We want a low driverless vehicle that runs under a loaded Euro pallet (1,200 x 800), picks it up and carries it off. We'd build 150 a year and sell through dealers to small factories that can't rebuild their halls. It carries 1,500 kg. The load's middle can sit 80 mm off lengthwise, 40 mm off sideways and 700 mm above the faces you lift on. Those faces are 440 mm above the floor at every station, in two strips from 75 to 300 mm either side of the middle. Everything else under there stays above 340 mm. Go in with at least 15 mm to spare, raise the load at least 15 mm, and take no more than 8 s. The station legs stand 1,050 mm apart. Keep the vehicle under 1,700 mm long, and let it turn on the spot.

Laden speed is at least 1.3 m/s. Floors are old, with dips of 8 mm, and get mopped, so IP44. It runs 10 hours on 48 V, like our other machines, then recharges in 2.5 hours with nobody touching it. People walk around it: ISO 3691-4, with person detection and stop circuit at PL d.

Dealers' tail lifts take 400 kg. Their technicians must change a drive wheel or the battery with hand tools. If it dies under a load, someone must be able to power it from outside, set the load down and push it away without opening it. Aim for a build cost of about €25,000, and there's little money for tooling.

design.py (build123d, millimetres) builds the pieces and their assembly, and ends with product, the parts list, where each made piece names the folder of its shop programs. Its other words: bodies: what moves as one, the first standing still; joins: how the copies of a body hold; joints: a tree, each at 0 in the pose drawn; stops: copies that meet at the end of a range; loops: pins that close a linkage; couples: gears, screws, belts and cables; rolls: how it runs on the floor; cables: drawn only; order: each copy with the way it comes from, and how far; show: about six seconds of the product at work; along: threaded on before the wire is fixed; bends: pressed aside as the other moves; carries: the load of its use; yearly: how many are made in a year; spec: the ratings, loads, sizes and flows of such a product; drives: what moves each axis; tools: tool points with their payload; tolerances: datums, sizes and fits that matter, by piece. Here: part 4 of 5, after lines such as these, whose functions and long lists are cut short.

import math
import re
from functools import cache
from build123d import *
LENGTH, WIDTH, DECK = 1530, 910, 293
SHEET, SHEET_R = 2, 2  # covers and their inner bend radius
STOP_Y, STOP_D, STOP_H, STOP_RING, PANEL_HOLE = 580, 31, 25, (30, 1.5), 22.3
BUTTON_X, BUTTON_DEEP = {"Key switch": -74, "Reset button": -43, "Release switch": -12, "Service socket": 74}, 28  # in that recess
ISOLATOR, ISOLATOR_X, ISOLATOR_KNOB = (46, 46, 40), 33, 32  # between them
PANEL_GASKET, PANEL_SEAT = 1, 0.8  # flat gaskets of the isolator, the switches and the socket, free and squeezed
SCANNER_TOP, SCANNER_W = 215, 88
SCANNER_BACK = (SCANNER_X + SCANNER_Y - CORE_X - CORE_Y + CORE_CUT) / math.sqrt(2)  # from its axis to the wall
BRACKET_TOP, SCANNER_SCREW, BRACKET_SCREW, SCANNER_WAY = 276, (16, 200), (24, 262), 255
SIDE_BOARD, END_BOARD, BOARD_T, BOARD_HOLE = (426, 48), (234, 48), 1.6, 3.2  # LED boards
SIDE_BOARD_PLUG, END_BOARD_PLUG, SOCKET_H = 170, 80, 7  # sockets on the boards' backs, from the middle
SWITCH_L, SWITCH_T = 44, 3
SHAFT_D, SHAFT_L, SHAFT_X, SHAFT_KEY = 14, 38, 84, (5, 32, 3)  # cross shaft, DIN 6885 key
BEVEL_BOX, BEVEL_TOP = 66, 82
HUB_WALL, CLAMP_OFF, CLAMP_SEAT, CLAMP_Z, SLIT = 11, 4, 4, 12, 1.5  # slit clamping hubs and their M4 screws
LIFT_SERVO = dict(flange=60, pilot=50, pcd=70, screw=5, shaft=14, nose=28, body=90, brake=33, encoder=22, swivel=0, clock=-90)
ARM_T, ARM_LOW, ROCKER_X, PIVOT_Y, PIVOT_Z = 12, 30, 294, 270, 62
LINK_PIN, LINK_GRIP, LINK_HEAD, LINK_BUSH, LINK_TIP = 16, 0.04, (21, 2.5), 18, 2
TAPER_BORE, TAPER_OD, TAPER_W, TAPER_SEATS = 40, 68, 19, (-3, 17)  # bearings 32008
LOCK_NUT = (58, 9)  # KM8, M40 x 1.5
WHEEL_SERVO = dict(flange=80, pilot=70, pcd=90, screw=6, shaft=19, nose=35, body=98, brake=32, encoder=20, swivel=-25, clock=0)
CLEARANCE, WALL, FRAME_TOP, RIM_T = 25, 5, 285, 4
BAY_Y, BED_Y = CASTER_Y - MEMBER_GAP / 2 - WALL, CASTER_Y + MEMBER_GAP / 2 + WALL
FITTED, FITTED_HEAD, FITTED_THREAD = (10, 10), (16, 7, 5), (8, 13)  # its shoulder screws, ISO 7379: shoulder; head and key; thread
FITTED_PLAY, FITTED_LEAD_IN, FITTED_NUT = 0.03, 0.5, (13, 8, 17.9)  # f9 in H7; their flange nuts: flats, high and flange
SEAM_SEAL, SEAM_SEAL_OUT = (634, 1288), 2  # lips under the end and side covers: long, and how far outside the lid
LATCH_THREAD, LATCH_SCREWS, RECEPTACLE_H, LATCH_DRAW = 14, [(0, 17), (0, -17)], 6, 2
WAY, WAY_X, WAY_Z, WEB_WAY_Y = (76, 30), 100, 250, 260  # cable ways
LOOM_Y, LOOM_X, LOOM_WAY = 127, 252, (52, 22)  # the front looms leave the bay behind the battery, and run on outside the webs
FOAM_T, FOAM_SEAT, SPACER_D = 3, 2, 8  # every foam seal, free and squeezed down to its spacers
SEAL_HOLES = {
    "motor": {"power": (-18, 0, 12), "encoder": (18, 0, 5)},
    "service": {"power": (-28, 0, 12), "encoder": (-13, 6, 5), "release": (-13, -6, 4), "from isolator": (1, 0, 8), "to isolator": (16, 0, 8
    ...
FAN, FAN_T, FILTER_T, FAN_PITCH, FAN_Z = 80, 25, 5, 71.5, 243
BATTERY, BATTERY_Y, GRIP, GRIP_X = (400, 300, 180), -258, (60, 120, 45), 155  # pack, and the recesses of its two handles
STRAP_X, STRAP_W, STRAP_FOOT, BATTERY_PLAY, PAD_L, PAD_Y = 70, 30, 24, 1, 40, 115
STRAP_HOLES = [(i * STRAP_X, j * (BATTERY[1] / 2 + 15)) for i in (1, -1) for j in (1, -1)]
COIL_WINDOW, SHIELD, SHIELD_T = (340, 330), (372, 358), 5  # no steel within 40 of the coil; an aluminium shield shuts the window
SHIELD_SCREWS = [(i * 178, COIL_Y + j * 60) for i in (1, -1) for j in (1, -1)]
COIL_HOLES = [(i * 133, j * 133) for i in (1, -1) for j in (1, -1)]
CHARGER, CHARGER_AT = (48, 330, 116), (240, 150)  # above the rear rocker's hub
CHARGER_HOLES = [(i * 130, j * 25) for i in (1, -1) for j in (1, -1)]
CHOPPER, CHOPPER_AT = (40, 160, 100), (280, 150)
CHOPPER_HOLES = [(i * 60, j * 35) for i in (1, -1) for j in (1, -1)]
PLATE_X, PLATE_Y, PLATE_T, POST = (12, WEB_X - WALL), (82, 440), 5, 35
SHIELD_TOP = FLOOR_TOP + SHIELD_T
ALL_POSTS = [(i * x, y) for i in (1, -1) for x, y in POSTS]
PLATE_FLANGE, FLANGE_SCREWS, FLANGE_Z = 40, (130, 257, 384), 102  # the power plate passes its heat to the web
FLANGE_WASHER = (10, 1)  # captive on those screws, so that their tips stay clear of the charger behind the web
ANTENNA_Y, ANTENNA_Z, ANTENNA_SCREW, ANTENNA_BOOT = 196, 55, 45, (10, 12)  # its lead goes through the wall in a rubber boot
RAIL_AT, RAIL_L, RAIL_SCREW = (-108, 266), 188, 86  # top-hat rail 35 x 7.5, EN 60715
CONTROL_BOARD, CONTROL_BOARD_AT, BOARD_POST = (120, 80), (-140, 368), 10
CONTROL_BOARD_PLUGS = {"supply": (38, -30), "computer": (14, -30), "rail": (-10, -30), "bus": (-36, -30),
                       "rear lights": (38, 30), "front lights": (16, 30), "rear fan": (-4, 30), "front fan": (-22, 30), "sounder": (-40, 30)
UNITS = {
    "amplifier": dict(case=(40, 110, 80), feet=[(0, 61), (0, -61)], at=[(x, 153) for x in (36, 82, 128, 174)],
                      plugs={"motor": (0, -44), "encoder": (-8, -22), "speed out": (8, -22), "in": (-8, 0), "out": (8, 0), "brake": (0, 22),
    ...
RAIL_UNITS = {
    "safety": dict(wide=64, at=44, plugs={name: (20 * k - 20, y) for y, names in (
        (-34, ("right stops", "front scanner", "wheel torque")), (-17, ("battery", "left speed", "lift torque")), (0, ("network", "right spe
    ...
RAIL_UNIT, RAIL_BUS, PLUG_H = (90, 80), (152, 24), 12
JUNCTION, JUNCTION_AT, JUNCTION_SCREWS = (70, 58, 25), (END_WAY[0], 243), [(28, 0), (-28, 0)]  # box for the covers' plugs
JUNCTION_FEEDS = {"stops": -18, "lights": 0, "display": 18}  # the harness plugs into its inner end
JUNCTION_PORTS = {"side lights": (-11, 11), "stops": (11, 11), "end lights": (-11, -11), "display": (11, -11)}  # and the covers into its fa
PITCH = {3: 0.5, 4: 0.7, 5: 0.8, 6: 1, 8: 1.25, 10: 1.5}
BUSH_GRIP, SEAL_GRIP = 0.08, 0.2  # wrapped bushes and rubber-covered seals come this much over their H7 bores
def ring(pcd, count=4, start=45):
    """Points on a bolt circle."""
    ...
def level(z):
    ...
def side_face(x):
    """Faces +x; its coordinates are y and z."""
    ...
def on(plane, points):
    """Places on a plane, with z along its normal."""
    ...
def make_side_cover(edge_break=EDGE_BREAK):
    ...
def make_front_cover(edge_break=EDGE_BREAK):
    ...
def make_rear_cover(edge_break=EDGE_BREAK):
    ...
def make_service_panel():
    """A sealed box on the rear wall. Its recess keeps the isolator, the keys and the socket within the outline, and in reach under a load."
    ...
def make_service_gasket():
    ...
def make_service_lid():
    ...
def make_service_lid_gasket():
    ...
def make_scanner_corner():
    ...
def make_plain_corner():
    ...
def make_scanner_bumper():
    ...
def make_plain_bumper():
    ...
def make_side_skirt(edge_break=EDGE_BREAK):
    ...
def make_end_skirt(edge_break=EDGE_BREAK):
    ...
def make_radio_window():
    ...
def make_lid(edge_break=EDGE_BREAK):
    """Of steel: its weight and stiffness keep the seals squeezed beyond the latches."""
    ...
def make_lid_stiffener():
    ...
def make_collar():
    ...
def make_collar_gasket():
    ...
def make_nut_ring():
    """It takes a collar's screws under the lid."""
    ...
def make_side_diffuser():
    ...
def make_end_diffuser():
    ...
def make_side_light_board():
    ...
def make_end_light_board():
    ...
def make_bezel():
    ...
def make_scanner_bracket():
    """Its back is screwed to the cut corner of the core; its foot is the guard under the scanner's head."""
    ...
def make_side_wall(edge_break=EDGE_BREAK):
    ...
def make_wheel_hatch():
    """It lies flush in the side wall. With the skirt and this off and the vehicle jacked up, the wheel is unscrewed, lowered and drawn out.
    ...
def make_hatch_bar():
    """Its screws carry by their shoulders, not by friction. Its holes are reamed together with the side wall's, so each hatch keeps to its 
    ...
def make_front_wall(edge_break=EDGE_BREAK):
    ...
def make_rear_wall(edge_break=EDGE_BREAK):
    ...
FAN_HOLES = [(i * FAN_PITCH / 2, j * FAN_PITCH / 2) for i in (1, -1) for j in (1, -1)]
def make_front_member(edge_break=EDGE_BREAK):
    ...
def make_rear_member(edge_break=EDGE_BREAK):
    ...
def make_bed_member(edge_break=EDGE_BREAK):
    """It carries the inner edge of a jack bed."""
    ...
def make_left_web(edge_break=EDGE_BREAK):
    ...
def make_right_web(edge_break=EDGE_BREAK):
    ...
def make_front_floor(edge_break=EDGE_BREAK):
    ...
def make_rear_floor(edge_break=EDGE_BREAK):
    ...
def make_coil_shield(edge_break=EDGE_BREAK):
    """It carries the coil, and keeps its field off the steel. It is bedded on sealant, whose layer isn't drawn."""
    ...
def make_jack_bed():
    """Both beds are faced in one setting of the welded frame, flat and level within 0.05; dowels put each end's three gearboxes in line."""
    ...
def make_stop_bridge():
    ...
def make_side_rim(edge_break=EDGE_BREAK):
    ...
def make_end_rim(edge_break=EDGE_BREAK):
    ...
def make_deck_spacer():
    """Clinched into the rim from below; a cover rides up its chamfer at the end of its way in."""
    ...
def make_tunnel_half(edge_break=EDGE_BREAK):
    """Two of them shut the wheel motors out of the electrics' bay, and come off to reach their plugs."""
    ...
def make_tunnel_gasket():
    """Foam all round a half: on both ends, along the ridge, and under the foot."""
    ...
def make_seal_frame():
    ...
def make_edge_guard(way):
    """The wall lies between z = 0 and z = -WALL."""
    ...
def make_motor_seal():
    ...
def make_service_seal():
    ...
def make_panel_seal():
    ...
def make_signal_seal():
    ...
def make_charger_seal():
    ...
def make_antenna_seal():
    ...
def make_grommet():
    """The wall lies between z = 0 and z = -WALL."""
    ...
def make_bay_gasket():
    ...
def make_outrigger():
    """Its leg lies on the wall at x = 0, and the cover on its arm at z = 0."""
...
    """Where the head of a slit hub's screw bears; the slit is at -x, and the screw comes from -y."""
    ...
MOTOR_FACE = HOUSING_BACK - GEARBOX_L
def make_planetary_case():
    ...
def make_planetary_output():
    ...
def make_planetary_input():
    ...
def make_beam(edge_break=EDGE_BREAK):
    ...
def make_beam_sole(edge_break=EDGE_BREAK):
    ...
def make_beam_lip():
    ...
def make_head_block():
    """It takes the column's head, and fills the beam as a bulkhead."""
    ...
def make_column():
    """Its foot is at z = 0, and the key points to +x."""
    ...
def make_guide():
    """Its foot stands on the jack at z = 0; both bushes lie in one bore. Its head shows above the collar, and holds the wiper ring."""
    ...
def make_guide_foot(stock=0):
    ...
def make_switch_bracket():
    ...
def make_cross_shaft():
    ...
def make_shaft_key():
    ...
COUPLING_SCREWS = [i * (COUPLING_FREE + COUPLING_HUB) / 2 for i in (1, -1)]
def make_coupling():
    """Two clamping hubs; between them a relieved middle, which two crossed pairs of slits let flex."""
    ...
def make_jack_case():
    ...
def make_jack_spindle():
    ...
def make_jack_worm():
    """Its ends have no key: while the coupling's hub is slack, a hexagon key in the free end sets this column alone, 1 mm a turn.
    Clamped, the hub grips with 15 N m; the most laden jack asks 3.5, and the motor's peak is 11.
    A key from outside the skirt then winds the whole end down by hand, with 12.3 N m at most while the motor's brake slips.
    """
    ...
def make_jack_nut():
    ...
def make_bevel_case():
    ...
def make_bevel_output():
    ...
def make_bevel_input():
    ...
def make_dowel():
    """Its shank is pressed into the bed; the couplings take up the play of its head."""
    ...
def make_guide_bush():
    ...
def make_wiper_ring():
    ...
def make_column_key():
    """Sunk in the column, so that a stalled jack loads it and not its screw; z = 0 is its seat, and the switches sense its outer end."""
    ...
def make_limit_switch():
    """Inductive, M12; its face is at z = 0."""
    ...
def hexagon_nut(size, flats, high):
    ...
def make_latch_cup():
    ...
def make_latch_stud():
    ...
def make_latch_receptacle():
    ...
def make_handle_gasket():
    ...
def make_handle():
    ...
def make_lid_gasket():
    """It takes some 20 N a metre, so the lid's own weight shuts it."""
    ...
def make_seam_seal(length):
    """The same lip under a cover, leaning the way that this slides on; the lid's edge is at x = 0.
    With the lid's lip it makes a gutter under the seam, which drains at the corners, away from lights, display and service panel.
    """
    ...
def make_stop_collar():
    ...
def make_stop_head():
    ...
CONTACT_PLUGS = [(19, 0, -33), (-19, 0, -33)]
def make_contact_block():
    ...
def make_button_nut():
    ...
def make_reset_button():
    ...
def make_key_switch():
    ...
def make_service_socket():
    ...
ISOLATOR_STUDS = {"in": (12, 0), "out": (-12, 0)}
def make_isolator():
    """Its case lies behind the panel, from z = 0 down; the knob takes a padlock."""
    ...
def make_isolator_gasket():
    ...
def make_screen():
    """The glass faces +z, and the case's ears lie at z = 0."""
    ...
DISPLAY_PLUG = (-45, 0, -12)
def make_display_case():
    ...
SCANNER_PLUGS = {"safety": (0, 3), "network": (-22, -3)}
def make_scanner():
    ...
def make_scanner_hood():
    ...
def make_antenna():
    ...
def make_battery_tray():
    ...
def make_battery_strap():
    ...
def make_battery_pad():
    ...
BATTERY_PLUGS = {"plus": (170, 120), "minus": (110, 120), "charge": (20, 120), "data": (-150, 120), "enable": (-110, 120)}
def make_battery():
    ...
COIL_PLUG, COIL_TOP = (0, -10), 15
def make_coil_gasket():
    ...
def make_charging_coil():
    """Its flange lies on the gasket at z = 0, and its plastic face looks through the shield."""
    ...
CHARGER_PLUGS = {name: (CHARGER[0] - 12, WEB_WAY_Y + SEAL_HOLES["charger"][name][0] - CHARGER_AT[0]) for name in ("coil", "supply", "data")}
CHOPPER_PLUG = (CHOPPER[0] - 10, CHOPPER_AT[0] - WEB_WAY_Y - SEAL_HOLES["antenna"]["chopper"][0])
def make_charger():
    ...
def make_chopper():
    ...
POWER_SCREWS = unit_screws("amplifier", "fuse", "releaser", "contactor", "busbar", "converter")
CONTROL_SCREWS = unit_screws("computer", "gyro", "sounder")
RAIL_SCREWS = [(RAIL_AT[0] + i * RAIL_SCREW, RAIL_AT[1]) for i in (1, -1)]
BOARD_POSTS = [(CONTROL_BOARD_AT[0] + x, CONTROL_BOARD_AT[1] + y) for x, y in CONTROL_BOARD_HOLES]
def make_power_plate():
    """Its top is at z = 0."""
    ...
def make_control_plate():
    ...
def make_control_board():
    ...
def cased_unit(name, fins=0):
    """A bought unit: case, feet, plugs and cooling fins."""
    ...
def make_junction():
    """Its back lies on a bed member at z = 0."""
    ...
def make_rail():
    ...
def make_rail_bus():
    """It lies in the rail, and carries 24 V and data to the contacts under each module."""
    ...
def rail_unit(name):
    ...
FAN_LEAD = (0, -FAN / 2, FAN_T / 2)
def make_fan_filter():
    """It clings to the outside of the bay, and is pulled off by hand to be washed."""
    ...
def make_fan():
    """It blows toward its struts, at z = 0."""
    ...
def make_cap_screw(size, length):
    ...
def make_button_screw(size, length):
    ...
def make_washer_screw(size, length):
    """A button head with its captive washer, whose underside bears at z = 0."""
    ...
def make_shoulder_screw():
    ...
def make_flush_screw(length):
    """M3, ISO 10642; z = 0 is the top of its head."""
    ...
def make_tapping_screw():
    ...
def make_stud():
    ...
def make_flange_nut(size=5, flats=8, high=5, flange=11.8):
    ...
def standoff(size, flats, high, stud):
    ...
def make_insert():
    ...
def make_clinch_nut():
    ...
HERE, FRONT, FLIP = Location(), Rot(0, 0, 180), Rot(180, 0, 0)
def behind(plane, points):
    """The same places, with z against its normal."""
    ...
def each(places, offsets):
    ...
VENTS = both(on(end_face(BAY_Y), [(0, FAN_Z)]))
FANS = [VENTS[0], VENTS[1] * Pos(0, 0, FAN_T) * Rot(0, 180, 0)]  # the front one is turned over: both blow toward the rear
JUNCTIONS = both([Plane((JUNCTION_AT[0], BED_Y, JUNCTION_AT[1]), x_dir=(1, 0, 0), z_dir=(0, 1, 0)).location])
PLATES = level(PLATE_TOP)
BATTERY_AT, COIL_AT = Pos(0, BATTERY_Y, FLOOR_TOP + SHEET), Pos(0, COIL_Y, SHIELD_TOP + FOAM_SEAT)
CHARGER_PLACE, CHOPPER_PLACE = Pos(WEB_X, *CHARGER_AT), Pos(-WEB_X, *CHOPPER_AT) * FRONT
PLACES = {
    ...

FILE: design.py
    "Battery pad": each([BATTERY_AT], on(level(BATTERY[2] + FOAM_SEAT), [(i * STRAP_X, j * PAD_Y) for i in (1, -1) for j in (1, -1)])),
    "Strap screw": each([BATTERY_AT], on(level(SHEET), STRAP_HOLES)),
    "Coil shield": [Pos(0, 0, SHIELD_TOP)],
    "Shield screw": on(level(SHIELD_TOP), SHIELD_SCREWS),
    "Coil gasket": [COIL_AT * Pos(0, 0, -FOAM_SEAT)],
    "Coil spacer": each([COIL_AT], on(level(-FOAM_SEAT), COIL_HOLES)),
    "Charging coil": [COIL_AT],
    "Coil screw": each([COIL_AT], on(level(3), COIL_HOLES)),
    "Charger": [CHARGER_PLACE],
    "Charger screw": each([CHARGER_PLACE], behind(side_face(-WALL), CHARGER_HOLES)),
    "Chopper": [CHOPPER_PLACE],
    "Chopper screw": each([CHOPPER_PLACE], behind(side_face(-WALL), CHOPPER_HOLES)),
    "Plate post": on(level(SHIELD_TOP), ALL_POSTS),
    "Power plate": [PLATES.location],
    "Control plate": [PLATES.location],
    "Plate screw": on(PLATES, ALL_POSTS),
    "Flange screw": behind(side_face(PLATE_X[1] - PLATE_T), [(y, FLANGE_Z) for y in FLANGE_SCREWS]),
    **{name.capitalize(): on(PLATES, unit["at"]) for name, unit in UNITS.items()},
    "Unit screw": on(PLATES.offset(3), POWER_SCREWS + CONTROL_SCREWS),
    "Rail": on(PLATES, [RAIL_AT]),
    "Rail bus": on(PLATES, [RAIL_AT]),
    "Rail screw": on(PLATES.offset(1), RAIL_SCREWS),
    **{name.capitalize() + " module": on(PLATES, [(RAIL_AT[0] + unit["at"], RAIL_AT[1])]) for name, unit in RAIL_UNITS.items()},
    "Board post": on(PLATES, BOARD_POSTS),
    "Control board": on(PLATES.offset(BOARD_POST), [CONTROL_BOARD_AT]),
    "Board screw": on(PLATES.offset(BOARD_POST + BOARD_T), BOARD_POSTS),
    "Junction": JUNCTIONS,
    "Junction screw": each(JUNCTIONS, on(level(JUNCTION[2]), JUNCTION_SCREWS)),
    "Fan filter": each(VENTS, [Pos(0, 0, -WALL) * FLIP]),
    "Fan": FANS,
    "Fan screw": each(VENTS, on(level(FAN_T), FAN_HOLES)),
}


def copies(name, piece):
    return [place * piece for place in PLACES[name]]


if __name__ == "__main__":
    assembly = Compound(children=[
        *copies("Side wall", make_side_wall()),  # Side wall
        *copies("Rear wall", make_rear_wall()),  # Rear wall
        *copies("Front wall", make_front_wall()),  # Front wall
        *copies("Rear member", make_rear_member()),  # Rear member
        *copies("Front member", make_front_member()),  # Front member
        *copies("Bed member", make_bed_member()),  # Bed member
        *copies("Right web", make_right_web()),  # Right web
        *copies("Left web", make_left_web()),  # Left web
        *copies("Front floor", make_front_floor()),  # Front floor
        *copies("Rear floor", make_rear_floor()),  # Rear floor
        *copies("Jack bed", make_jack_bed()),  # Jack bed
        *copies("Stop bridge", make_stop_bridge()),  # Stop bridge
        *copies("Side rim", make_side_rim()),  # Side rim
        *copies("End rim", make_end_rim()),  # End rim
        *copies("Scanner shelf", make_scanner_shelf()),  # Scanner shelf
        *copies("Plain shelf", make_plain_shelf()),  # Plain shelf
        *copies("Tunnel half", make_tunnel_half()),  # Tunnel half
        *copies("Tunnel gasket", make_tunnel_gasket()),  # Tunnel gasket
        *copies("Tunnel spacer", sleeve(4.3, SPACER_D, FOAM_SEAT)),  # Tunnel spacer
        *copies("Tunnel screw", make_button_screw(4, 8)),  # Tunnel screw
        *copies("Tunnel nut", make_clinch_nut()),  # Tunnel nut
        *copies("Service seal", make_service_seal()),  # Service seal
        *copies("Motor seal", make_motor_seal()),  # Motor seal
        *copies("Signal seal", make_signal_seal()),  # Signal seal
        *copies("Charger seal", make_charger_seal()),  # Charger seal
        *copies("Antenna seal", make_antenna_seal()),  # Antenna seal
        *copies("Panel seal", make_panel_seal()),  # Panel seal
        *copies("Seal spacer", sleeve(4.3, SPACER_D, FOAM_SEAT)),  # Seal spacer
        *copies("Seal frame", make_seal_frame()),  # Seal frame
        *copies("Seal screw", make_button_screw(4, 10)),  # Seal screw
        *copies("Edge guard", make_edge_guard(WAY)),  # Edge guard
        *copies("Loom guard", make_edge_guard(LOOM_WAY)),  # Loom guard
        *copies("Wheel hatch", make_wheel_hatch()),  # Wheel hatch
        *copies("Hatch bar", make_hatch_bar()),  # Hatch bar
        *copies("Hatch screw", make_shoulder_screw()),  # Hatch screw
        *copies("Hatch nut", make_flange_nut(FITTED_THREAD[0], *FITTED_NUT)),  # Hatch nut
        *copies("Bay gasket", make_bay_gasket()),  # Bay gasket
        *copies("Grommet", make_grommet()),  # Grommet
        *copies("Outrigger", make_outrigger()),  # Outrigger
        *copies("Outrigger screw", make_button_screw(5, 10)),  # Outrigger screw
        *copies("Rocker", make_rocker()),  # Rocker
        *copies("Rear rocker", make_rear_rocker()),  # Rear rocker
        *copies("Rocker tube", make_rocker_tube()),  # Rocker tube
        *copies("Rocker cheek", make_rocker_cheek()),  # Rocker cheek
        *copies("Rocker hub", make_rocker_hub()),  # Rocker hub
        *copies("Rocker bush", make_pivot_bush()),  # Rocker bush
        *copies("Rocker pin", make_rocker_pin()),  # Rocker pin
        *copies("Link plate", make_link_plate()),  # Link plate
        *copies("Link bush", sleeve(LINK_PIN, LINK_BUSH + BUSH_GRIP, ARM_T, 0.4)),  # Link bush
        *copies("Link pin", make_link_pin()),  # Link pin
        *copies("Circlip", make_circlip()),  # Circlip
        *copies("Keeper", make_keeper()),  # Keeper
        *copies("Keeper screw", make_button_screw(5, 10)),  # Keeper screw
        *copies("Buffer", make_buffer()),  # Buffer
        *copies("Caster pad", make_caster_pad()),  # Caster pad
        *copies("Caster plate", make_caster_plate()),  # Caster plate
        *copies("Caster fork", make_caster_fork()),  # Caster fork
        *copies("Caster wheel", make_caster_wheel()),  # Caster wheel
        *copies("Caster screw", make_cap_screw(10, 30)),  # Caster screw
        *copies("Caster nut", hexagon_nut(10, 16, 8.4)),  # Caster nut
        *copies("Bearing housing", make_bearing_housing()),  # Bearing housing
        *copies("Housing screw", make_cap_screw(8, 25)),  # Housing screw
        *copies("Bearing cup", make_bearing_cup()),  # Bearing cup
        *copies("Bearing cone", make_bearing_cone()),  # Bearing cone
        *copies("Axle seal", make_axle_seal()),  # Axle seal
        *copies("Axle", make_axle()),  # Axle
        *copies("Axle cap", make_axle_cap()),  # Axle cap
        *copies("Lock nut", make_lock_nut()),  # Lock nut
        *copies("Wheel centre", make_wheel_centre()),  # Wheel centre
        *copies("Tyre", make_tyre()),  # Tyre
        *copies("Wheel screw", make_cap_screw(8, 20)),  # Wheel screw
        *copies("Planetary case", make_planetary_case()),  # Planetary case
        *copies("Planetary output", make_planetary_output()),  # Planetary output
        *copies("Planetary input", make_planetary_input()),  # Planetary input
        *copies("Planetary hub screw", make_cap_screw(4, 12)),  # Planetary hub screw
        *copies("Planetary screw", make_cap_screw(6, 20)),  # Planetary screw
        *copies("Wheel stator", servo_stator(**WHEEL_SERVO)),  # Wheel stator
        *copies("Wheel rotor", servo_rotor(**WHEEL_SERVO)),  # Wheel rotor
        *copies("Wheel brake", servo_brake(**WHEEL_SERVO)),  # Wheel brake
        *copies("Wheel encoder", servo_encoder(**WHEEL_SERVO)),  # Wheel encoder
        *copies("Wheel motor screw", make_cap_screw(6, 20)),  # Wheel motor screw
        *copies("Bevel case", make_bevel_case()),  # Bevel case
        *copies("Bevel output", make_bevel_output()),  # Bevel output
        *copies("Bevel input", make_bevel_input()),  # Bevel input
        *copies("Bevel hub screw", make_cap_screw(4, 12)),  # Bevel hub screw
        *copies("Bevel screw", make_cap_screw(5, 20)),  # Bevel screw
        *copies("Lift stator", servo_stator(**LIFT_SERVO)),  # Lift stator
        *copies("Lift rotor", servo_rotor(**LIFT_SERVO)),  # Lift rotor
        *copies("Lift brake", servo_brake(**LIFT_SERVO)),  # Lift brake
        *copies("Lift encoder", servo_encoder(**LIFT_SERVO)),  # Lift encoder
        *copies("Lift motor screw", make_cap_screw(5, 16)),  # Lift motor screw
        *copies("Cross shaft", make_cross_shaft()),  # Cross shaft
        *copies("Shaft key", make_shaft_key()),  # Shaft key
        *copies("Coupling", make_coupling()),  # Coupling
        *copies("Coupling screw", make_cap_screw(4, 12)),  # Coupling screw
        *copies("Jack case", make_jack_case()),  # Jack case
        *copies("Jack worm", make_jack_worm()),  # Jack worm
        *copies("Jack spindle", make_jack_spindle()),  # Jack spindle
        *copies("Jack nut", make_jack_nut()),  # Jack nut
        *copies("Nut screw", make_cap_screw(5, 16)),  # Nut screw
        *copies("Column", make_column()),  # Column
        *copies("Column key", make_column_key()),  # Column key
        *copies("Key screw", make_cap_screw(6, 30)),  # Key screw
        *copies("Guide", make_guide()),  # Guide
        *copies("Guide foot", make_guide_foot()),  # Guide foot
        *copies("Guide bush", make_guide_bush()),  # Guide bush
        *copies("Wiper ring", make_wiper_ring()),  # Wiper ring
        *copies("Jack screw", make_cap_screw(8, 80)),  # Jack screw
        *copies("Dowel", make_dowel()),  # Dowel
        *copies("Switch bracket", make_switch_bracket()),  # Switch bracket
        *copies("Switch bracket screw", make_button_screw(5, 8)),  # Switch bracket screw
        *copies("Limit switch", make_limit_switch()),  # Limit switch
        *copies("Switch nut", hexagon_nut(12, 17, 4)),  # Switch nut
        *copies("Beam", make_beam()),  # Beam
        *copies("Beam sole", make_beam_sole()),  # Beam sole
        *copies("Beam lip", make_beam_lip()),  # Beam lip
        *copies("Head block", make_head_block()),  # Head block
        *copies("Block screw", make_button_screw(8, 20)),  # Block screw
        *copies("Lock screw", make_cap_screw(8, 25)),  # Lock screw
        *copies("Side cover", make_side_cover()),  # Side cover
        *copies("Rear cover", make_rear_cover()),  # Rear cover
        *copies("Front cover", make_front_cover()),  # Front cover
        *copies("Scanner corner", make_scanner_corner()),  # Scanner corner
        *copies("Plain corner", make_plain_corner()),  # Plain corner
        *copies("Deck screw", make_flush_screw(8)),  # Deck screw
        *copies("Deck spacer", make_deck_spacer()),  # Deck spacer
        *copies("Corner screw", make_flush_screw(8)),  # Corner screw
        *copies("Cover screw", make_button_screw(4, 6)),  # Cover screw
        *copies("Side skirt", make_side_skirt()),  # Side skirt
        *copies("End skirt", make_end_skirt()),  # End skirt
        *copies("Side stud", make_stud()),  # Side stud
        *copies("End stud", make_stud()),  # End stud
        *copies("Skirt nut", make_flange_nut()),  # Skirt nut
        *copies("Scanner bumper", make_scanner_bumper()),  # Scanner bumper
        *copies("Plain bumper", make_plain_bumper()),  # Plain bumper
        *copies("Bumper insert", make_insert()),  # Bumper insert
        *copies("Skirt screw", make_flush_screw(8)),  # Skirt screw
        *copies("Bumper screw", make_flush_screw(8)),  # Bumper screw
        *copies("Radio window", make_radio_window()),  # Radio window
        *copies("Lid", make_lid()),  # Lid
        *copies("Lid gasket", make_lid_gasket()),  # Lid gasket
        *copies("End seam seal", make_seam_seal(SEAM_SEAL[0])),  # End seam seal
        *copies("Side seam seal", make_seam_seal(SEAM_SEAL[1])),  # Side seam seal
        *copies("Lid stiffener", make_lid_stiffener()),  # Lid stiffener
        *copies("Handle", make_handle()),  # Handle
        *copies("Handle gasket", make_handle_gasket()),  # Handle gasket
        *copies("Latch cup", make_latch_cup()),  # Latch cup
        *copies("Latch nut", hexagon_nut(LATCH_THREAD, 17, 3)),  # Latch nut
        *copies("Latch stud", make_latch_stud()),  # Latch stud
        *copies("Latch receptacle", make_latch_receptacle()),  # Latch receptacle
        *copies("Receptacle screw", make_button_screw(4, 6)),  # Receptacle screw
        *copies("Collar", make_collar()),  # Collar
        *copies("Collar gasket", make_collar_gasket()),  # Collar gasket
        *copies("Collar screw", make_flush_screw(10)),  # Collar screw
        *copies("Nut ring", make_nut_ring()),  # Nut ring
        *copies("Side diffuser", make_side_diffuser()),  # Side diffuser
        *copies("End diffuser", make_end_diffuser()),  # End diffuser
        *copies("Side light board", make_side_light_board()),  # Side light board
        *copies("End light board", make_end_light_board()),  # End light board
        *copies("Side light screw", make_button_screw(3, 10)),  # Side light screw
        *copies("End light screw", make_button_screw(3, 10)),  # End light screw
        *copies("Bezel", make_bezel()),  # Bezel
        *copies("Screen", make_screen()),  # Screen
        *copies("Display case", make_display_case()),  # Display case
        *copies("Display screw", make_tapping_screw()),  # Display screw
        *copies("Stop collar", make_stop_collar()),  # Stop collar
        *copies("Stop ring", sleeve(22, *STOP_RING)),  # Stop ring
        *copies("Stop head", make_stop_head()),  # Stop head
        *copies("Stop nut", make_button_nut()),  # Stop nut
        *copies("Stop contacts", make_contact_block()),  # Stop contacts
        *copies("Service panel", make_service_panel()),  # Service panel
        *copies("Service gasket", make_service_gasket()),  # Service gasket
        *copies("Service screw", make_button_screw(4, 10)),  # Service screw
        *copies("Service lid", make_service_lid()),  # Service lid
        *copies("Service lid gasket", make_service_lid_gasket()),  # Service lid gasket
        *copies("Service lid screw", make_tapping_screw()),  # Service lid screw
        *copies("Reset button", make_reset_button()),  # Reset button
        *copies("Key switch", make_key_switch()),  # Key switch
        *copies("Release switch", make_key_switch()),  # Release switch
        *copies("Service socket", make_service_socket()),  # Service socket
        *copies("Button gasket", sleeve(22, 29, PANEL_GASKET)),  # Button gasket
        *copies("Button nut", make_button_nut()),  # Button nut
        *copies("Isolator", make_isolator()),  # Isolator
        *copies("Isolator gasket", make_isolator_gasket()),  # Isolator gasket
        *copies("Isolator screw", make_button_screw(4, 10)),  # Isolator screw
        *copies("Scanner bracket", make_scanner_bracket()),  # Scanner bracket
        *copies("Scanner", make_scanner()),  # Scanner
        *copies("Scanner hood", make_scanner_hood()),  # Scanner hood
        *copies("Scanner screw", make_button_screw(5, 10)),  # Scanner screw
        *copies("Bracket screw", make_button_screw(5, 8)),  # Bracket screw
        *copies("Antenna", make_antenna()),  # Antenna
        *copies("Antenna screw", make_button_screw(4, 8)),  # Antenna screw
        *copies("Battery tray", make_battery_tray()),  # Battery tray
        *copies("Battery", make_battery()),  # Battery
        *copies("Battery strap", make_battery_strap()),  # Battery strap
        *copies("Battery pad", make_battery_pad()),  # Battery pad
        *copies("Strap screw", make_button_screw(4, 8)),  # Strap screw
        *copies("Coil shield", make_coil_shield()),  # Coil shield
        *copies("Shield screw", make_button_screw(5, 10)),  # Shield screw
        *copies("Coil gasket", make_coil_gasket()),  # Coil gasket
        *copies("Coil spacer", sleeve(4.3, SPACER_D, FOAM_SEAT)),  # Coil spacer
        *copies("Charging coil", make_charging_coil()),  # Charging coil
        *copies("Coil screw", make_button_screw(4, 10)),  # Coil screw
        *copies("Charger", make_charger()),  # Charger
        *copies("Charger screw", make_button_screw(6, 16)),  # Charger screw
        *copies("Chopper", make_chopper()),  # Chopper
        *copies("Chopper screw", make_button_screw(6, 16)),  # Chopper screw
        *copies("Plate post", standoff(5, 8, POST, SHIELD_T + WALL)),  # Plate post
        *copies("Power plate", make_power_plate()),  # Power plate
        *copies("Control plate", make_control_plate()),  # Control plate
        *copies("Plate screw", make_button_screw(5, 10)),  # Plate screw
        *copies("Flange screw", make_washer_screw(5, 10)),  # Flange screw
        *copies("Amplifier", cased_unit("amplifier", fins=10)),  # Amplifier
        *copies("Fuse", cased_unit("fuse")),  # Fuse
        *copies("Releaser", cased_unit("releaser")),  # Releaser
        *copies("Contactor", cased_unit("contactor")),  # Contactor
        *copies("Busbar", cased_unit("busbar")),  # Busbar
        *copies("Converter", cased_unit("converter", fins=7)),  # Converter
        *copies("Computer", cased_unit("computer", fins=9)),  # Computer
        *copies("Gyro", cased_unit("gyro")),  # Gyro
        *copies("Sounder", cased_unit("sounder")),  # Sounder
        *copies("Unit screw", make_button_screw(4, 8)),  # Unit screw
        *copies("Rail", make_rail()),  # Rail
        *copies("Rail bus", make_rail_bus()),  # Rail bus
        *copies("Rail screw", make_button_screw(4, 6)),  # Rail screw
        *copies("Safety module", rail_unit("safety")),  # Safety module
        *copies("Inputs module", rail_unit("inputs")),  # Inputs module
        *copies("Switch module", rail_unit("switch")),  # Switch module
        *copies("Radio module", rail_unit("radio")),  # Radio module
        *copies("Board post", standoff(3, 5.5, BOARD_POST, 6)),  # Board post
        *copies("Control board", make_control_board()),  # Control board
        *copies("Board screw", make_button_screw(3, 6)),  # Board screw
        *copies("Junction", make_junction()),  # Junction
        *copies("Junction screw", make_cap_screw(4, 30)),  # Junction screw
        *copies("Fan filter", make_fan_filter()),  # Fan filter
        *copies("Fan", make_fan()),  # Fan
        *copies("Fan screw", make_cap_screw(4, 30)),  # Fan screw
    ])


# ================================================================ cables
X, Y, Z = (1, 0, 0), (0, 1, 0), (0, 0, 1)
RED_CORE, BLACK_CORE, ORANGE, BLUE, GREEN, GREY_SHEATH = (f"{colour} rubber" for colour in ("red", "black", "orange", "blue", "green", "grey"))


def lead(name, copy, point, way=Z, body="chassis"):
    """Where a cable leaves a piece, which way, and on which body."""
    place = PLACES[name][copy - 1]
    at = (place * Pos(*point)).position
    return at, (place * Pos(Vector(point) + Vector(way))).position - at, body


def socket(name, plug, copy=1):
    if name in RAIL_UNITS:
        return lead(f"{name.capitalize()} module", copy, (*RAIL_UNITS[name]["plugs"][plug], RAIL_UNIT[1] + PLUG_H))
    return lead(name.capitalize(), copy, (*UNITS[name]["plugs"][plug], UNITS[name]["case"][2] + PLUG_H))


def battery(pole):
    return lead("Battery", 1, (*BATTERY_PLUGS[pole], BATTERY[2] + PLUG_H))


def charger(plug):
    return lead("Charger", 1, (*CHARGER_PLUGS[plug], CHARGER[2] / 2 + PLUG_H))

def board(plug):
    return lead("Control board", 1, (*CONTROL_BOARD_PLUGS[plug], BOARD_T + SOCKET_H))


def light(kind, copy, end):
    return lead(f"{kind} light board", copy, (end * (SIDE_BOARD_PLUG if kind == "Side" else END_BOARD_PLUG), 0, -SOCKET_H), (0, 0, -1))


def wheel_motor(copy, plug):
    tip = Plane(servo_plugs(**WHEEL_SERVO)[plug])
    return lead("Wheel stator", copy, tip.origin, tip.z_dir, ("right rocker", "left rocker")[copy - 1])


def lift_motor(copy, plug):
    tip = Plane(servo_plugs(**LIFT_SERVO)[plug])
    return lead("Lift stator", copy, tip.origin, tip.z_dir)


def scanner(copy, plug):
    return lead("Scanner", copy, (*SCANNER_PLUGS[plug], SCANNER_TOP + PLUG_H))


def antenna(copy):
    return lead("Antenna", copy, (0, 0, -ANTENNA_BOOT[1]), (0, 0, -1))


def isolator(stud):
    return lead("Isolator", 1, (*ISOLATOR_STUDS[stud], -ISOLATOR[2] - PLUG_H), (0, 0, -1))


def isolator_lug():
    """A second lug, from the side, on the stud that the battery feeds."""
    return lead("Isolator", 1, (ISOLATOR_STUDS["in"][0] + 7, -4, -ISOLATOR[2] - PLUG_H / 2), X)


def stop_button(copy, end):
    return lead("Stop contacts", copy, CONTACT_PLUGS[end], (1 - 2 * end, 0, 0))


def button(name, x, up=0):
    return lead(name, 1, (x, -up, -BUTTON_DEEP), (0, 0, -1))


def limit_switch(copy):
    return lead("Limit switch", copy, (0, 0, SWITCH_L))


def seal(name, copy, hole, inward=False):
    """The way through a seal's hole, out of the bay or the service panel; at the bay's rear it runs straight on through the bed member."""
    at, way, _ = lead(f"{name.capitalize()} seal", copy, (*SEAL_HOLES[name][hole][:2], FOAM_SEAT))
    depth = 2 * FOAM_SEAT + (BED_Y - BAY_Y if abs(way.Y) > 0.5 and name != "panel" else WALL)
    return [at - way * depth, at] if inward else [at, at - way * depth]


def forward(k):
    """The way of a signal cable to the front: out through the left web, along it above the rockers, and through both cross members."""
    lane, last = 18 - 6 * k - LOOM_X, 30 - 10 * k - WAY_X
    return (seal("signal", 2, k), "x", loom_way(lane), f"y{-463 - 6 * k} x", [Vector(last, -BED_Y, WAY_Z)])


def loom_way(x):
    return [Vector(x, y, WAY_Z) for y in (-BAY_Y, -BAY_Y - WALL)]


def feed(copy, name):
    return lead("Junction", copy, (JUNCTION[0] / 2 + PLUG_H, -JUNCTION_FEEDS[name], JUNCTION[2] / 2), X)


def port(copy, name):
    x, up = JUNCTION_PORTS[name]
    return lead("Junction", copy, (x, -up, JUNCTION[2] + PLUG_H))


def scanner_way(copy, plug):
    """Both of a scanner's cables pass its grommet side by side."""
    return [lead("Scanner bracket", copy, (x - SCANNER_BACK, SCANNER_PLUGS[plug][1], SCANNER_WAY))[0] for x in (-20, 0)]


def cable(d, finish, start, *way):
    """A cable from one lead to another, with bends of three diameters.

    A text lists moves toward the next lead or hole: "z240 x y" goes to that height, then to its x, then to its y; "xy" goes aslant.
    """
    corners = [start[0]]
    for moves, goal in zip(way[::2], way[1::2]):
        points = goal if isinstance(goal, list) else [goal[0]]
        for move in moves.split():
            here = dict(zip("xyz", corners[-1]))
            here.update({axis: float(to) if to else tuple(points[0])["xyz".index(axis)] for axis, to in re.findall(r"([xyz])(-?\d*)", move)})
            corners.append(Vector(*here.values()))
        corners += points
    ways = [(b - a).normalized() for a, b in zip(corners, corners[1:])]
    through = [[start[2], corners[0], ways[0]]]
    for k, (corner, before, after) in enumerate(zip(corners[1:], ways, ways[1:])):
        reach, body = 3 * d * math.tan(math.radians(before.get_angle(after)) / 2), "chassis" if k else start[2]
        if reach > 0.01:
            through += [[body, corner - before * reach, before], [body, corner + after * reach, after]]
    through.append(["chassis", corners[-1], ways[-1]])
    return {"d": d, "finish": finish, "through": [[body, [round(v, 2) for v in at], [round(v, 3) for v in to]] for body, at, to in through]}


# Rails
#   48 V permanent: battery (150 A), fuse 100 A, isolator in the rear service panel, and busbar, on 16 mm2. The converter draws 4 A at most.
#     Every source lies ahead of the isolator, so with it open and locked the vehicle is dead, on its charging pad too.
#     The charger feeds the battery's own fused charge port with 40 A on 2 x 6 mm2, and only while the computer keeps asking for it.
#     The service socket, with its own 40 A fuse, lands on the isolator's battery stud: a cable in it charges a flat battery,
#     or runs the vehicle from outside, with the isolator closed, to lower its load.
#     The key switch closes the battery's enable input, over feed-through terminals of the safety controller: it turns the vehicle on and off.
#   48 V switched: busbar, contactor, busbar; up to 100 A. Each amplifier has a branch of 2 x 2.5 mm2, fused at 25 A, slow.
#     The chopper, on 2 x 6 mm2, burns what braking gives back above 56 V, when the battery is full or cut off: 2.3 kW for 1.5 s at most.
#   24 V: converter, limited to 10 A. The control board shares it out: computer and display 1.2 A; lights 0.8 A; fans and sounder 0.2 A;
#     3 A to the safety controller, which passes it to scanners, contactor coil, amplifier logic and brakes, and along the rail bus to the other modules.
#   24 V for brake release: the releaser's own converter, 2 A, on the permanent rail. The release switch turns it on, and it opens both wheel brakes
#     through diodes at the amplifiers' brake terminals, whatever else has failed. The switch's second contact keeps torque off; the vehicle is then pushed by hand.
#   Neither pole lies on the frame; one green strap bonds the cables' screens to it.
#   A shift draws 280 W on average: 125 for the 24 V rail; 105 to roll half the time at 1 m/s, every other trip laden; 50 to lift and speed up.
#     The battery holds 3.46 kWh, and 85% of that lasts 10 hours.
# Loads and inputs
#   Right and left wheel motor, 20 A and 53 A peak: amplifiers 1 and 2 (25 A, 60 A peak), by orange screened cables of 4 x 2.5 mm2 with a brake pair.
#   Rear and front lift motor, 11 A and 20 A peak: amplifiers 3 and 4, by the same cable. Each amplifier switches its motor's 24 V brake.
#   The four encoders: their amplifiers, by green cables. The amplifiers stop the lift if its ends differ by 1 mm.
#     Amplifiers 1 and 2 pass the safety encoders' sine and cosine on to the safety controller, which so knows speed and direction.
#     It picks the scanners' fields by them: 1.7 m long at 1.5 m/s, and one that fits between a rack's legs only below 0.3 m/s.
#     It holds curves to 0.5 m/s2 across, which at 1.5 m/s is a radius of 4.5 m. The computer stops the vehicle if gyro and wheels disagree, as in a skid.
#   Four stop buttons, in series on two channels, two scanners, key switch, reset button and release switch: safety controller, by grey cables.
#     Every stop is of category 1 (SS1): the motors brake at 1 m/s2, with 75 N m at each laden wheel, and the controller watches the ramp.
#     At rest it opens safe torque off, which closes the brakes; after a stop button it also drops the contactor.
#     The brakes only hold. They stop the vehicle if the ramp or the supply fails, and are tested against the motors at each start.
#     Wheels and lift have a safe torque off each, along their own bus cables. The beams come down to 15 mm over the lid,
#     so the lift is enabled only at rest, and while the scanners' docking fields are clear.
#   The scanners' distance data, by which the vehicle finds its way: Ethernet switch and computer, by green cables.
#   The lift currents weigh each end of a load. Its middle may lie 100 along and 50 across from the vehicle's, and 800 above the beams.
#     A load further along is set down again.
#   Four limit switches: input module. Gyro, display, charger and battery management: computer. Two antennas: radio.
#   Two fans (the front one blows in, the rear one out), the sounder and four chains of two light boards: MOSFET outputs of the control board,
#     by blue cables. The last socket of each chain stays free.
#   Each cover is wired on the bench, and its leads end in keyed plugs. With the lid off they are plugged into the junction in the nearest well:
#     the rear and the left cover's at the rear, the others' at the front. A pulled plug opens the stop circuit.
#   Only the battery's own five cables lie over it. With them unplugged and its two straps off, it lifts straight out.
# Cables that run side by side are tied into looms, and these to adhesive mounts on the walls; the ties aren't drawn
CABLES = [
    # 48 V
    cable(8, RED_CORE, battery("plus"), "z263 y204 z194 xy", socket("fuse", "in")),
    cable(8, RED_CORE, socket("fuse", "out"), "z xy362", seal("service", 1, "to isolator"), "y556 y612z xy654", seal("panel", 1, "to isolator", True), "", isolator("in")),
    cable(8, RED_CORE, socket("busbar", "isolator"), "z158 xy350 z", seal("service", 1, "from isolator"), "y544 y596z xy657", seal("panel", 1, "from isolator", True), "", isolator("out")),
    cable(8, RED_CORE, socket("busbar", "permanent"), "z167 xy", socket("contactor", "in")),
    cable(8, RED_CORE, socket("contactor", "out"), "z167 xy", socket("busbar", "switched")),
    cable(8, BLACK_CORE, battery("minus"), "z248 x y", socket("busbar", "minus")),
    cable(7, BLACK_CORE, socket("busbar", "right"), "z194 xy", socket("amplifier", "supply", 1)),
    cable(7, BLACK_CORE, socket("busbar", "left"), "z194 xy", socket("amplifier", "supply", 2)),
    cable(7, BLACK_CORE, socket("busbar", "rear"), "z194 xy", socket("amplifier", "supply", 3)),
    cable(7, BLACK_CORE, socket("busbar", "front"), "z194 xy", socket("amplifier", "supply", 4)),
    cable(6, BLACK_CORE, socket("busbar", "converter"), "z141 xy", socket("converter", "in")),
    cable(8, BLACK_CORE, lead("Charging coil", 1, (*COIL_PLUG, COIL_TOP + PLUG_H)), "z195 x82 yz", seal("charger", 1, "coil"), "x", charger("coil")),
    cable(10, BLACK_CORE, battery("charge"), "z266 y150 x120y x146 x180z", seal("charger", 1, "supply"), "x", charger("supply")),
    cable(5, RED_CORE, button("Service socket", 0, 4), "y", isolator_lug()),
    cable(5, BLACK_CORE, socket("busbar", "socket minus"), "z150 xy384 z", seal("service", 1, "socket"), "y570 y630z xy662", seal("panel", 1, "socket", True), "y690 xy710", button("Service socket", 0, -5)),
    cable(10, BLACK_CORE, socket("busbar", "chopper"), "z217 yz", seal("antenna", 1, "chopper"), "x", lead("Chopper", 1, (*CHOPPER_PLUG, CHOPPER[2] / 2 + PLUG_H))),
    cable(4, GREEN, socket("busbar", "screens"), "z149 y x188 z", lead("Flange screw", 3, (0, 0, FLANGE_WASHER[1] + 2))),
    # motors with their brakes, and encoders; the long slopes in the tunnel follow the rockers
    cable(12, ORANGE, wheel_motor(1, "power"), "x24y xz171", seal("motor", 3, "power", True), "z256 xy", socket("amplifier", "motor", 1)),
    cable(5, GREEN, wheel_motor(1, "encoder"), "z190 xy", seal("motor", 3, "encoder", True), "z231 xy", socket("amplifier", "encoder", 1)),
    cable(12, ORANGE, wheel_motor(2, "power"), "x-24y xz171", seal("motor", 2, "power", True), "z256 xy", socket("amplifier", "motor", 2)),
    cable(5, GREEN, wheel_motor(2, "encoder"), "z190 xy", seal("motor", 2, "encoder", True), "z231 x y", socket("amplifier", "encoder", 2)),
    cable(12, ORANGE, socket("amplifier", "motor", 4), "x170z", seal("motor", 1, "power"), "x", loom_way(LOOM_X + 2), "y-484 x82 y x", lift_motor(2, "power")),
    cable(5, GREEN, socket("amplifier", "encoder", 4), "z200 yz", seal("motor", 1, "encoder"), "x", loom_way(LOOM_X + 15), "y-497 x118 y-590 x60y-656 x-66 y", lift_motor(2, "encoder")),
    cable(12, ORANGE, socket("amplifier", "motor", 3), "z xy210", seal("service", 1, "power"), "y x", lift_motor(1, "power")),
    cable(5, GREEN, socket("amplifier", "encoder", 3), "z214 xy262 z", seal("service", 1, "encoder"), "y590 yz", lift_motor(1, "encoder")),
    # brake release
    cable(5, BLUE, socket("busbar", "releaser"), "z191 x", socket("releaser", "supply")),
    cable(4, BLUE, socket("releaser", "right"), "z179 xy", socket("amplifier", "brake", 1)),
    cable(4, BLUE, socket("releaser", "left"), "z179 xy", socket("amplifier", "brake", 2)),
    cable(4, GREY_SHEATH, socket("releaser", "switch"), "z x", seal("service", 1, "release"), "y530 y570z219 x20y650 xy662z", seal("panel", 1, "release", True), "y692 xy708z", button("Release switch", 5)),
    # 24 V
    cable(6, BLUE, socket("converter", "out"), "z141 xy", board("supply")),
    cable(5, BLUE, board("computer"), "z159 y x", socket("computer", "supply")),
    cable(5, BLUE, board("rail"), "z188 y x", socket("safety", "supply")),
    cable(3, BLUE, board("sounder"), "z148 y426 x y", socket("sounder", "supply")),
    cable(3, BLUE, board("rear fan"), "z162 y x", lead("Fan", 1, FAN_LEAD, (0, -1, 0))),
    cable(3, BLUE, board("front fan"), "z228 x-192y340 y-20 x-206y-90 y z178 x", lead("Fan", 2, FAN_LEAD, (0, -1, 0))),
    cable(5, BLUE, board("rear lights"), "z200 xz228 z", seal("signal", 1, 0), "y534 x-190yz", feed(1, "lights")),
    cable(5, BLUE, board("front lights"), "z200 y360z215 x-152y300 y x-176 x-198z", *forward(1), "y-538 x-30z268 x110 x190yz", feed(2, "lights")),
    # the covers' own leads, from their plugs in the junctions
    cable(5, BLUE, port(1, "end lights"), "y700 xy726z", light("End", 2, -1)),
    cable(5, BLUE, light("End", 2, 1), "y722 z279 x z", light("End", 1, -1)),
    cable(5, BLUE, port(1, "side lights"), "y585 x-394 y520 y440z y", light("Side", 4, -1)),
    cable(5, BLUE, light("Side", 4, 1), "x-414 y", light("Side", 3, -1)),
    cable(5, GREY_SHEATH, port(1, "stops"), "y622 x-380 xz", stop_button(4, 1)),
    cable(5, GREY_SHEATH, stop_button(4, 0), "", stop_button(3, 1)),
    cable(5, BLUE, port(2, "end lights"), "y-700 xy-726z", light("End", 4, -1)),
    cable(5, BLUE, light("End", 4, 1), "y-724 x", light("End", 3, -1)),
    cable(5, GREY_SHEATH, port(2, "display"), "y-706 x110 x80yz", lead("Display case", 1, DISPLAY_PLUG, (-1, 0, 0))),
    cable(5, BLUE, port(2, "side lights"), "y-585 x394 y-520 y-440z y", light("Side", 2, -1)),
    cable(5, BLUE, light("Side", 2, 1), "x414 y", light("Side", 1, -1)),
    cable(5, GREY_SHEATH, port(2, "stops"), "y-622 x380 xz", stop_button(2, 1)),
    cable(5, GREY_SHEATH, stop_button(2, 0), "", stop_button(1, 1)),
    # stop circuit
    cable(5, GREY_SHEATH, socket("safety", "left stops"), "z188 xy418 z", seal("signal", 1, 1), "y545 x-150z yx-185", feed(1, "stops")),
    cable(5, GREY_SHEATH, socket("safety", "right stops"), "z y", *forward(2), "y-544 x-30z262 x110 x190yz", feed(2, "stops")),
    cable(5, GREY_SHEATH, socket("safety", "keys"), "z230 xz", seal("signal", 1, 2), "y600 y658z x", seal("panel", 1, "keys", True), "y701 x-50z236 xz", button("Key switch", -5)),
    cable(3, GREY_SHEATH, button("Key switch", 5), "y704 x", button("Reset button", -5)),
    cable(3, GREY_SHEATH, button("Reset button", 5), "y704 x", button("Release switch", -5)),
    cable(5, GREY_SHEATH, socket("safety", "rear scanner"), "z x", seal("signal", 1, 3), "y533 z220 x282 x306y621 z", scanner_way(1, "safety"), "xy", scanner(1, "safety")),
    cable(5, GREY_SHEATH, socket("safety", "front scanner"), "z232 y x-150 x-185z", *forward(3), "y z218 x-290 z", scanner_way(2, "safety"), "xy", scanner(2, "safety")),
    cable(4, GREY_SHEATH, socket("safety", "battery"), "z238 xy220 y", battery("enable")),
    cable(4, GREY_SHEATH, socket("safety", "contactor"), "z196 x-24y x", socket("contactor", "coil")),
    cable(5, GREEN, socket("amplifier", "speed out", 1), "z194 xy", socket("safety", "right speed")),
    cable(5, GREEN, socket("amplifier", "speed out", 2), "z200 xy", socket("safety", "left speed")),
    cable(5, GREY_SHEATH, socket("safety", "wheel torque"), "z182 xy", socket("amplifier", "in", 1)),
    cable(5, GREY_SHEATH, socket("amplifier", "out", 1), "z188 x", socket("amplifier", "in", 2)),
    cable(5, GREY_SHEATH, socket("safety", "lift torque"), "z197 xy", socket("amplifier", "in", 3)),
    cable(5, GREY_SHEATH, socket("amplifier", "out", 3), "z188 x", socket("amplifier", "in", 4)),
    # data and sensors
    cable(5, GREY_SHEATH, socket("amplifier", "out", 2), "z188 xy", socket("computer", "wheel bus")),
    cable(5, GREY_SHEATH, socket("amplifier", "out", 4), "z193 y x", socket("computer", "lift bus")),
    cable(5, GREY_SHEATH, socket("inputs", "rear high"), "z204 xy316 z", seal("signal", 1, 5), "y534 z282 x306 yz", limit_switch(1)),
    cable(5, GREY_SHEATH, socket("inputs", "rear low"), "z188 xy306 z", seal("signal", 1, 6), "y556 z210 y524 x348 yz", limit_switch(2)),  # crosses above the rear rocker's swing
    cable(5, GREY_SHEATH, socket("inputs", "front high"), "z215 x-124z y", *forward(5), "y-582 y-628z x-302 y", limit_switch(3)),
    cable(5, GREY_SHEATH, socket("inputs", "front low"), "z y", *forward(4), "y-627 z x-296 y", limit_switch(4)),
    cable(5, GREY_SHEATH, board("bus"), "z188 x y", socket("inputs", "board")),
    cable(5, GREEN, socket("computer", "network"), "z188 xy", socket("switch", "computer")),
    cable(5, GREEN, socket("switch", "safety"), "z196 x", socket("safety", "network")),
    cable(5, GREEN, socket("switch", "radio"), "z188 xy", socket("radio", "network")),
    cable(5, GREEN, socket("switch", "rear scanner"), "z182 xy328 z", seal("signal", 1, 4), "y647 z212 x278 y608z x302", scanner_way(1, "network"), "xy", scanner(1, "network")),
    cable(5, GREEN, socket("switch", "front scanner"), "z y", *forward(6), "y-532 x-290 xz", scanner_way(2, "network"), "xy", scanner(2, "network")),
    cable(4, GREY_SHEATH, socket("computer", "gyro"), "z170 y322 xy", socket("gyro", "data")),
    cable(5, GREY_SHEATH, socket("computer", "battery"), "z245 y-84 xy", battery("data")),
    cable(5, GREY_SHEATH, socket("computer", "charger"), "z207 x178 yz", seal("charger", 1, "data"), "x", charger("data")),
    cable(5, GREY_SHEATH, socket("computer", "display"), "z200 yz", *forward(0), "y-532 x-30z274 x110 x190yz", feed(2, "display")),
    cable(3, BLACK_CORE, socket("radio", "right"), "z183 x-160y x170 z", seal("charger", 1, "antenna"), "x324 y z", antenna(1)),
    cable(3, BLACK_CORE, socket("radio", "left"), "z174 zy", seal("antenna", 1, "antenna"), "x-324 y z", antenna(2)),
]


# ================================================================ the product
def every(*names):
    return [f"{name}-{k + 1}" for name in names for k in range(len(PLACES[name]))]


def share(k, n, *names):
    """The k-th of n equal shares of these pieces' copies."""
    return [copy for name in names for count in [len(PLACES[name]) // n] for copy in every(name)[(k - 1) * count:k * count]]


def made(material, finish, *names):
    return {name: {"folder": name.lower().replace(" ", "_"), "material": material, "finish": finish} for name in names}


def bought(name, material, finish, grams, *threads):
    return {"bought": name, "material": material, "finish": finish, "grams": grams, **({"threads": [t for group in threads for t in group]} if threads else {})}


def tapped(plane, points, size, depth, pitch=None):
    return [{"male": False, "d": size, "pitch": pitch or PITCH[size], "from": list(place.position), "to": list((place * Pos(0, 0, -depth)).position)}
            for place in on(plane, points)]


def clamp_threads(shaft, *heights):
    return [thread for z in heights for thread in tapped(Plane(clamp_screw(shaft, z)).offset(-CLAMP_SEAT - SLIT / 2), [(0, 0)], 4, 10)]


def male(size, pitch, start, end):
    return [{"male": True, "d": size, "pitch": pitch, "from": [0, 0, start], "to": [0, 0, end]}]


GREY, BLACK, FRAME_STEEL, SHEET_ALLOY = "#5f676f paint", "#2e2e30 paint", "structural steel S355", "aluminium 5052-H32"
WHEEL_MOTOR = "servo motor 48 V 750 W 20 A, 2.4 N m at 3000 rpm, flange 80, IP65, with 24 V spring brake 5 N m and safety encoder"
LIFT_MOTOR = "servo motor 48 V 400 W 11 A, 1.27 N m at 3000 rpm, flange 60, IP65, with 24 V spring brake 1.5 N m and absolute encoder"
PLANETARY = "planetary gearbox size 80, two stages, 20:1, 120 N m"
BEVEL_GEARBOX = "bevel gearbox 5:1 with two outputs, 14 N m"
SCREW_JACK = "screw jack 10 kN, worm gearbox 4:1 with turning lead screw Tr20x4 and bronze nut"
TAPER = "taper roller bearing 32008, 40 x 68 x 19"
CASTER = "twin-wheel swivel castor 90 x 46, crowned polyurethane wheels that turn singly, trail 40, plate 135 x 104, 850 kg"
DRIVE_WHEEL = "flange-mounted drive wheel 200 x 50, polyurethane 93 Shore A on cast iron, 800 kg"
STOP_BUTTON = "low emergency stop button for a 22 mm hole, tapered 30 mm mushroom, twist release, 2 NC"
LATCH = "quarter-turn fastener for a square key, with sprung cup and floating detent receptacle, whose cam draws 2 mm"
LASER_SCANNER = "safety laser scanner 275 degrees, PL d, with switched fields and Ethernet distance data, 24 V 4 W"
TOUCH_PANEL = "touch display 5 inch, 24 V 3 W"
# The vehicle shakes: every screw in metal is set with medium thread locker, which also seals the tapped holes of the bay.
SCREWS = {
    "ISO4762 M4x12": ["Coupling screw", "Planetary hub screw", "Bevel hub screw"],
    "ISO4762 M4x30": ["Fan screw", "Junction screw"],
    "ISO4762 M5x16": ["Lift motor screw", "Nut screw"],
    "ISO4762 M5x20": ["Bevel screw"],
    "ISO4762 M6x20": ["Planetary screw", "Wheel motor screw"],
    "ISO4762 M6x30": ["Key screw"],
    "ISO4762 M8x20": ["Wheel screw"],
    "ISO4762 M8x25": ["Housing screw"],
    "ISO4762 M8x80": ["Jack screw"],
    "ISO4762 M10x30": ["Caster screw"],
    "ISO7380 M3x6": ["Board screw"],
    "ISO7380 M3x10": ["Side light screw", "End light screw"],
    "ISO7380 M4x6": ["Cover screw", "Receptacle screw", "Rail screw"],
    "ISO7380 M4x8": ["Tunnel screw", "Antenna screw", "Strap screw", "Unit screw"],
    "ISO7380 M4x10": ["Seal screw", "Coil screw", "Isolator screw", "Service screw"],
    "ISO7380 M5x8": ["Switch bracket screw", "Bracket screw"],
    "ISO7380 M5x10": ["Outrigger screw", "Keeper screw", "Scanner screw", "Plate screw", "Shield screw"],
    "ISO7380 M6x16": ["Charger screw", "Chopper screw"],
}
PIECES = {
    **made(FRAME_STEEL, GREY, "Side wall", "Rear wall", "Front wall", "Rear member", "Front member", "Bed member", "Right web", "Left web", "Front floor", "Rear floor", "Jack bed", "Stop bridge",
           "Side rim", "End rim", "Scanner shelf", "Plain shelf", "Wheel hatch", "Hatch bar"),
    **made(FRAME_STEEL, BLACK, "Rocker", "Rear rocker", "Rocker tube", "Rocker cheek", "Rocker hub", "Caster pad", "Beam", "Beam sole", "Beam lip"),
    **made(FRAME_STEEL, "blackened steel", "Guide", "Guide foot"),
    **made(FRAME_STEEL, "zinc steel", "Keeper", "Link plate", "Outrigger", "Battery strap"),
    **made("steel DC01", "zinc steel", "Seal frame", "Service lid", "Switch bracket"),
    **made("steel DC01", GREY, "Side skirt", "End skirt", "Lid"),
    **made("steel DC01", "#141416 paint", "Scanner bracket"),
    **made("steel C45", "blackened steel", "Bearing housing", "Axle", "Column", "Column key", "Cross shaft", "Rocker pin", "Link pin"),
    **made(SHEET_ALLOY, GREY, "Side cover", "Front cover", "Rear cover"),
    **made(SHEET_ALLOY, "aluminium", "Power plate", "Control plate", "Coil shield", "Nut ring", "Tunnel half", "Battery tray"),
    **made("aluminium 6063-T6", "aluminium", "Lid stiffener"),
    **made("aluminium 6061-T6", "aluminium", "Collar"),
    **made("aluminium 6061-T6", "#111113 paint", "Head block"),
    **made("ABS", GREY, "Scanner corner", "Plain corner", "Scanner bumper", "Plain bumper"),
    **made("PA12", GREY, "Bezel", "Service panel"),
    **made("ABS", "#262628 plastic", "Radio window"),
    **made("PC", "#dcf5dc plastic", "Side diffuser", "End diffuser"),
    **made("rubber EPDM", "black rubber", "Collar gasket"),
    **made("foam", "black rubber", "Service seal", "Motor seal", "Signal seal", "Charger seal", "Antenna seal", "Panel seal", "Coil gasket", "Handle gasket",
           "Service gasket", "Service lid gasket"),  # closed-cell EPDM
    **made("FR4", "green", "Side light board", "End light board", "Control board"),
    **{name: {"bought": size} for size, names in SCREWS.items() for name in names},
    **{name: {"bought": "ISO10642 M3x8", "finish": "blackened steel"} for name in ("Deck screw", "Corner screw", "Skirt screw", "Bumper screw")},
    "Block screw": {"bought": "ISO7380 M8x20", "finish": "blackened steel"},
    "Lock screw": {"bought": "ISO4762 M8x25", "finish": "blackened steel"},
    "Collar screw": {"bought": "ISO10642 M3x10", "finish": "blackened steel"},
    **{name: {"bought": "TAPPING 2.9x9.5"} for name in ("Display screw", "Service lid screw")},
    "Side stud": {"bought": "STUD M5x12", "finish": GREY},
    "End stud": {"bought": "STUD M5x12", "finish": GREY},
    "Bumper insert": {"bought": "INSERT M3x6"},
    "Tunnel nut": {"bought": "CLINCH M4"},
    "Caster nut": {"bought": "ISO4032 M10"},
    "Dowel": bought("stepped locating dowel pin, shank 6 p6 x 9, head 5.8 x 7", "steel", "ground steel", 3.4),
    "Skirt nut": bought("serrated flange nut M5, class 8, zinc plated, DIN 6923", "steel", "zinc steel", 2.1, tapped(level(5), [(0, 0)], 5, 5)),
    "Hatch screw": bought("shoulder screw ISO 7379 10 f9 x 10, thread M8, class 12.9", "steel", "blackened steel", 21,
                          male(FITTED_THREAD[0], PITCH[FITTED_THREAD[0]], -FITTED[1], -FITTED[1] - FITTED_THREAD[1])),
    "Hatch nut": bought("serrated flange nut M8, class 10, zinc plated, DIN 6923", "steel", "zinc steel", 7,
                        tapped(level(FITTED_NUT[1]), [(0, 0)], FITTED_THREAD[0], FITTED_NUT[1])),
    "Flange screw": bought("button head screw M5 x 10 with captive washer 10 x 1, class 10.9", "steel", "blackened steel", 2.8, male(5, PITCH[5], 0, FLANGE_WASHER[1] - 10)),
    "Deck spacer": bought("self-clinching threaded standoff M3 x 6", "steel", "zinc steel", 0.8, tapped(level(DECK - SHEET - FRAME_TOP), [(0, 0)], 3, DECK - SHEET - FRAME_TOP)),
    **{name: bought("aluminium spacer 4.3 x 8 x 2", "aluminium", "aluminium", 0.2) for name in ("Tunnel spacer", "Seal spacer", "Coil spacer")},
    "Plate post": bought("hexagon standoff M5 x 35 + 10, male and female", "steel", "zinc steel", 15, male(5, PITCH[5], 0, -SHIELD_T - WALL), tapped(level(POST), [(0, 0)], 5, 11)),
    "Board post": bought("hexagon standoff M3 x 10 + 6, male and female", "brass", "nickel", 2, male(3, PITCH[3], 0, -6), tapped(level(BOARD_POST), [(0, 0)], 3, 7)),
    "Rocker bush": bought("flanged composite bush 30 x 34 x 16, flange 42", "steel strip with bronze and PTFE lining", "tin-plated steel", 31),
    "Link bush": bought("wrapped composite bush 16 x 18 x 12", "steel strip with bronze and PTFE lining", "tin-plated steel", 5),
    "Circlip": bought("shaft circlip DIN 471 16 x 1, groove 15.2 x 1.1", "spring steel", "blackened steel", 0.8),
    "Guide bush": bought("wrapped composite bush 60 x 65 x 20", "steel strip with bronze and PTFE lining", "tin-plated steel", 75),
    "Buffer": bought("rubber stop buffer 25 x 20, stud M6 x 10", "rubber", "black rubber", 20, male(6, PITCH[6], 0, 10)),
    "Caster plate": bought(CASTER, "steel", "zinc steel", 1100),
    "Caster fork": bought(CASTER, "steel", "zinc steel", 1050),
    "Caster wheel": bought(CASTER, "polyurethane on cast iron", "#b5651d plastic", 1000),
    "Bearing cup": bought(TAPER, "bearing steel 100Cr6", "ground steel", 89),
    "Bearing cone": bought(TAPER, "bearing steel 100Cr6", "ground steel", 181),
    "Axle seal": bought("rotary shaft seal 50 x 72 x 8, type A, nbr", "rubber", "black rubber", 37),
    "Axle cap": bought("rubber-covered sealing cap 28 x 7, nbr", "rubber", "black rubber", 6),  # a steel cup under 0.6 of rubber
    "Lock nut": bought("self-locking slotted nut KM8, M40 x 1.5", "steel", "zinc steel", 85, tapped(level(LOCK_NUT[1]), [(0, 0)], TAPER_BORE, LOCK_NUT[1], 1.5)),
    "Wheel centre": bought(DRIVE_WHEEL, "cast iron", "grey paint", 2700),
    "Tyre": bought(DRIVE_WHEEL, "polyurethane", "#b5651d plastic", 680),
    "Planetary case": bought(PLANETARY, "steel", "blackened steel", 1900, tapped(-level(MOTOR_FACE), ring(WHEEL_SERVO["pcd"]), 6, 15)),
    "Planetary output": bought(PLANETARY, "steel", "bright steel", 750),
    "Planetary input": bought(PLANETARY, "steel", "bright steel", 150, clamp_threads(WHEEL_SERVO["shaft"], CLAMP_Z)),
    "Wheel stator": bought(WHEEL_MOTOR, "aluminium", "black paint", 1900),
    "Wheel rotor": bought(WHEEL_MOTOR, "steel", "bright steel", 850),
    "Wheel brake": bought(WHEEL_MOTOR, "steel", "zinc steel", 750),
    "Wheel encoder": bought(WHEEL_MOTOR, "aluminium", "red paint", 150),
    "Bevel case": bought(BEVEL_GEARBOX, "aluminium", "aluminium", 1100, tapped(level(BEVEL_TOP), ring(LIFT_SERVO["pcd"]), 5, 12.5)),
    "Bevel output": bought(BEVEL_GEARBOX, "steel", "bright steel", 240),
    "Bevel input": bought(BEVEL_GEARBOX, "steel", "bright steel", 100, clamp_threads(LIFT_SERVO["shaft"], CLAMP_Z)),
    "Lift stator": bought(LIFT_MOTOR, "aluminium", "black paint", 950),
    "Lift rotor": bought(LIFT_MOTOR, "steel", "bright steel", 400),
    "Lift brake": bought(LIFT_MOTOR, "steel", "zinc steel", 400),
    "Lift encoder": bought(LIFT_MOTOR, "aluminium", "red paint", 100),
    "Shaft key": bought("parallel key A 5 x 5 x 32, DIN 6885", "steel C45", "bright steel", 6),
    "Coupling": bought("slit flexible clamp coupling 14 x 34 x 40 with keyway, 15 N m, for 0.25 mm of offset", "steel", "blackened steel", 200, clamp_threads(SHAFT_D, *COUPLING_SCREWS)),
    "Jack case": bought(SCREW_JACK, "aluminium", "#2f5d8a paint", 1600),
    "Jack worm": bought(SCREW_JACK, "steel", "bright steel", 190),
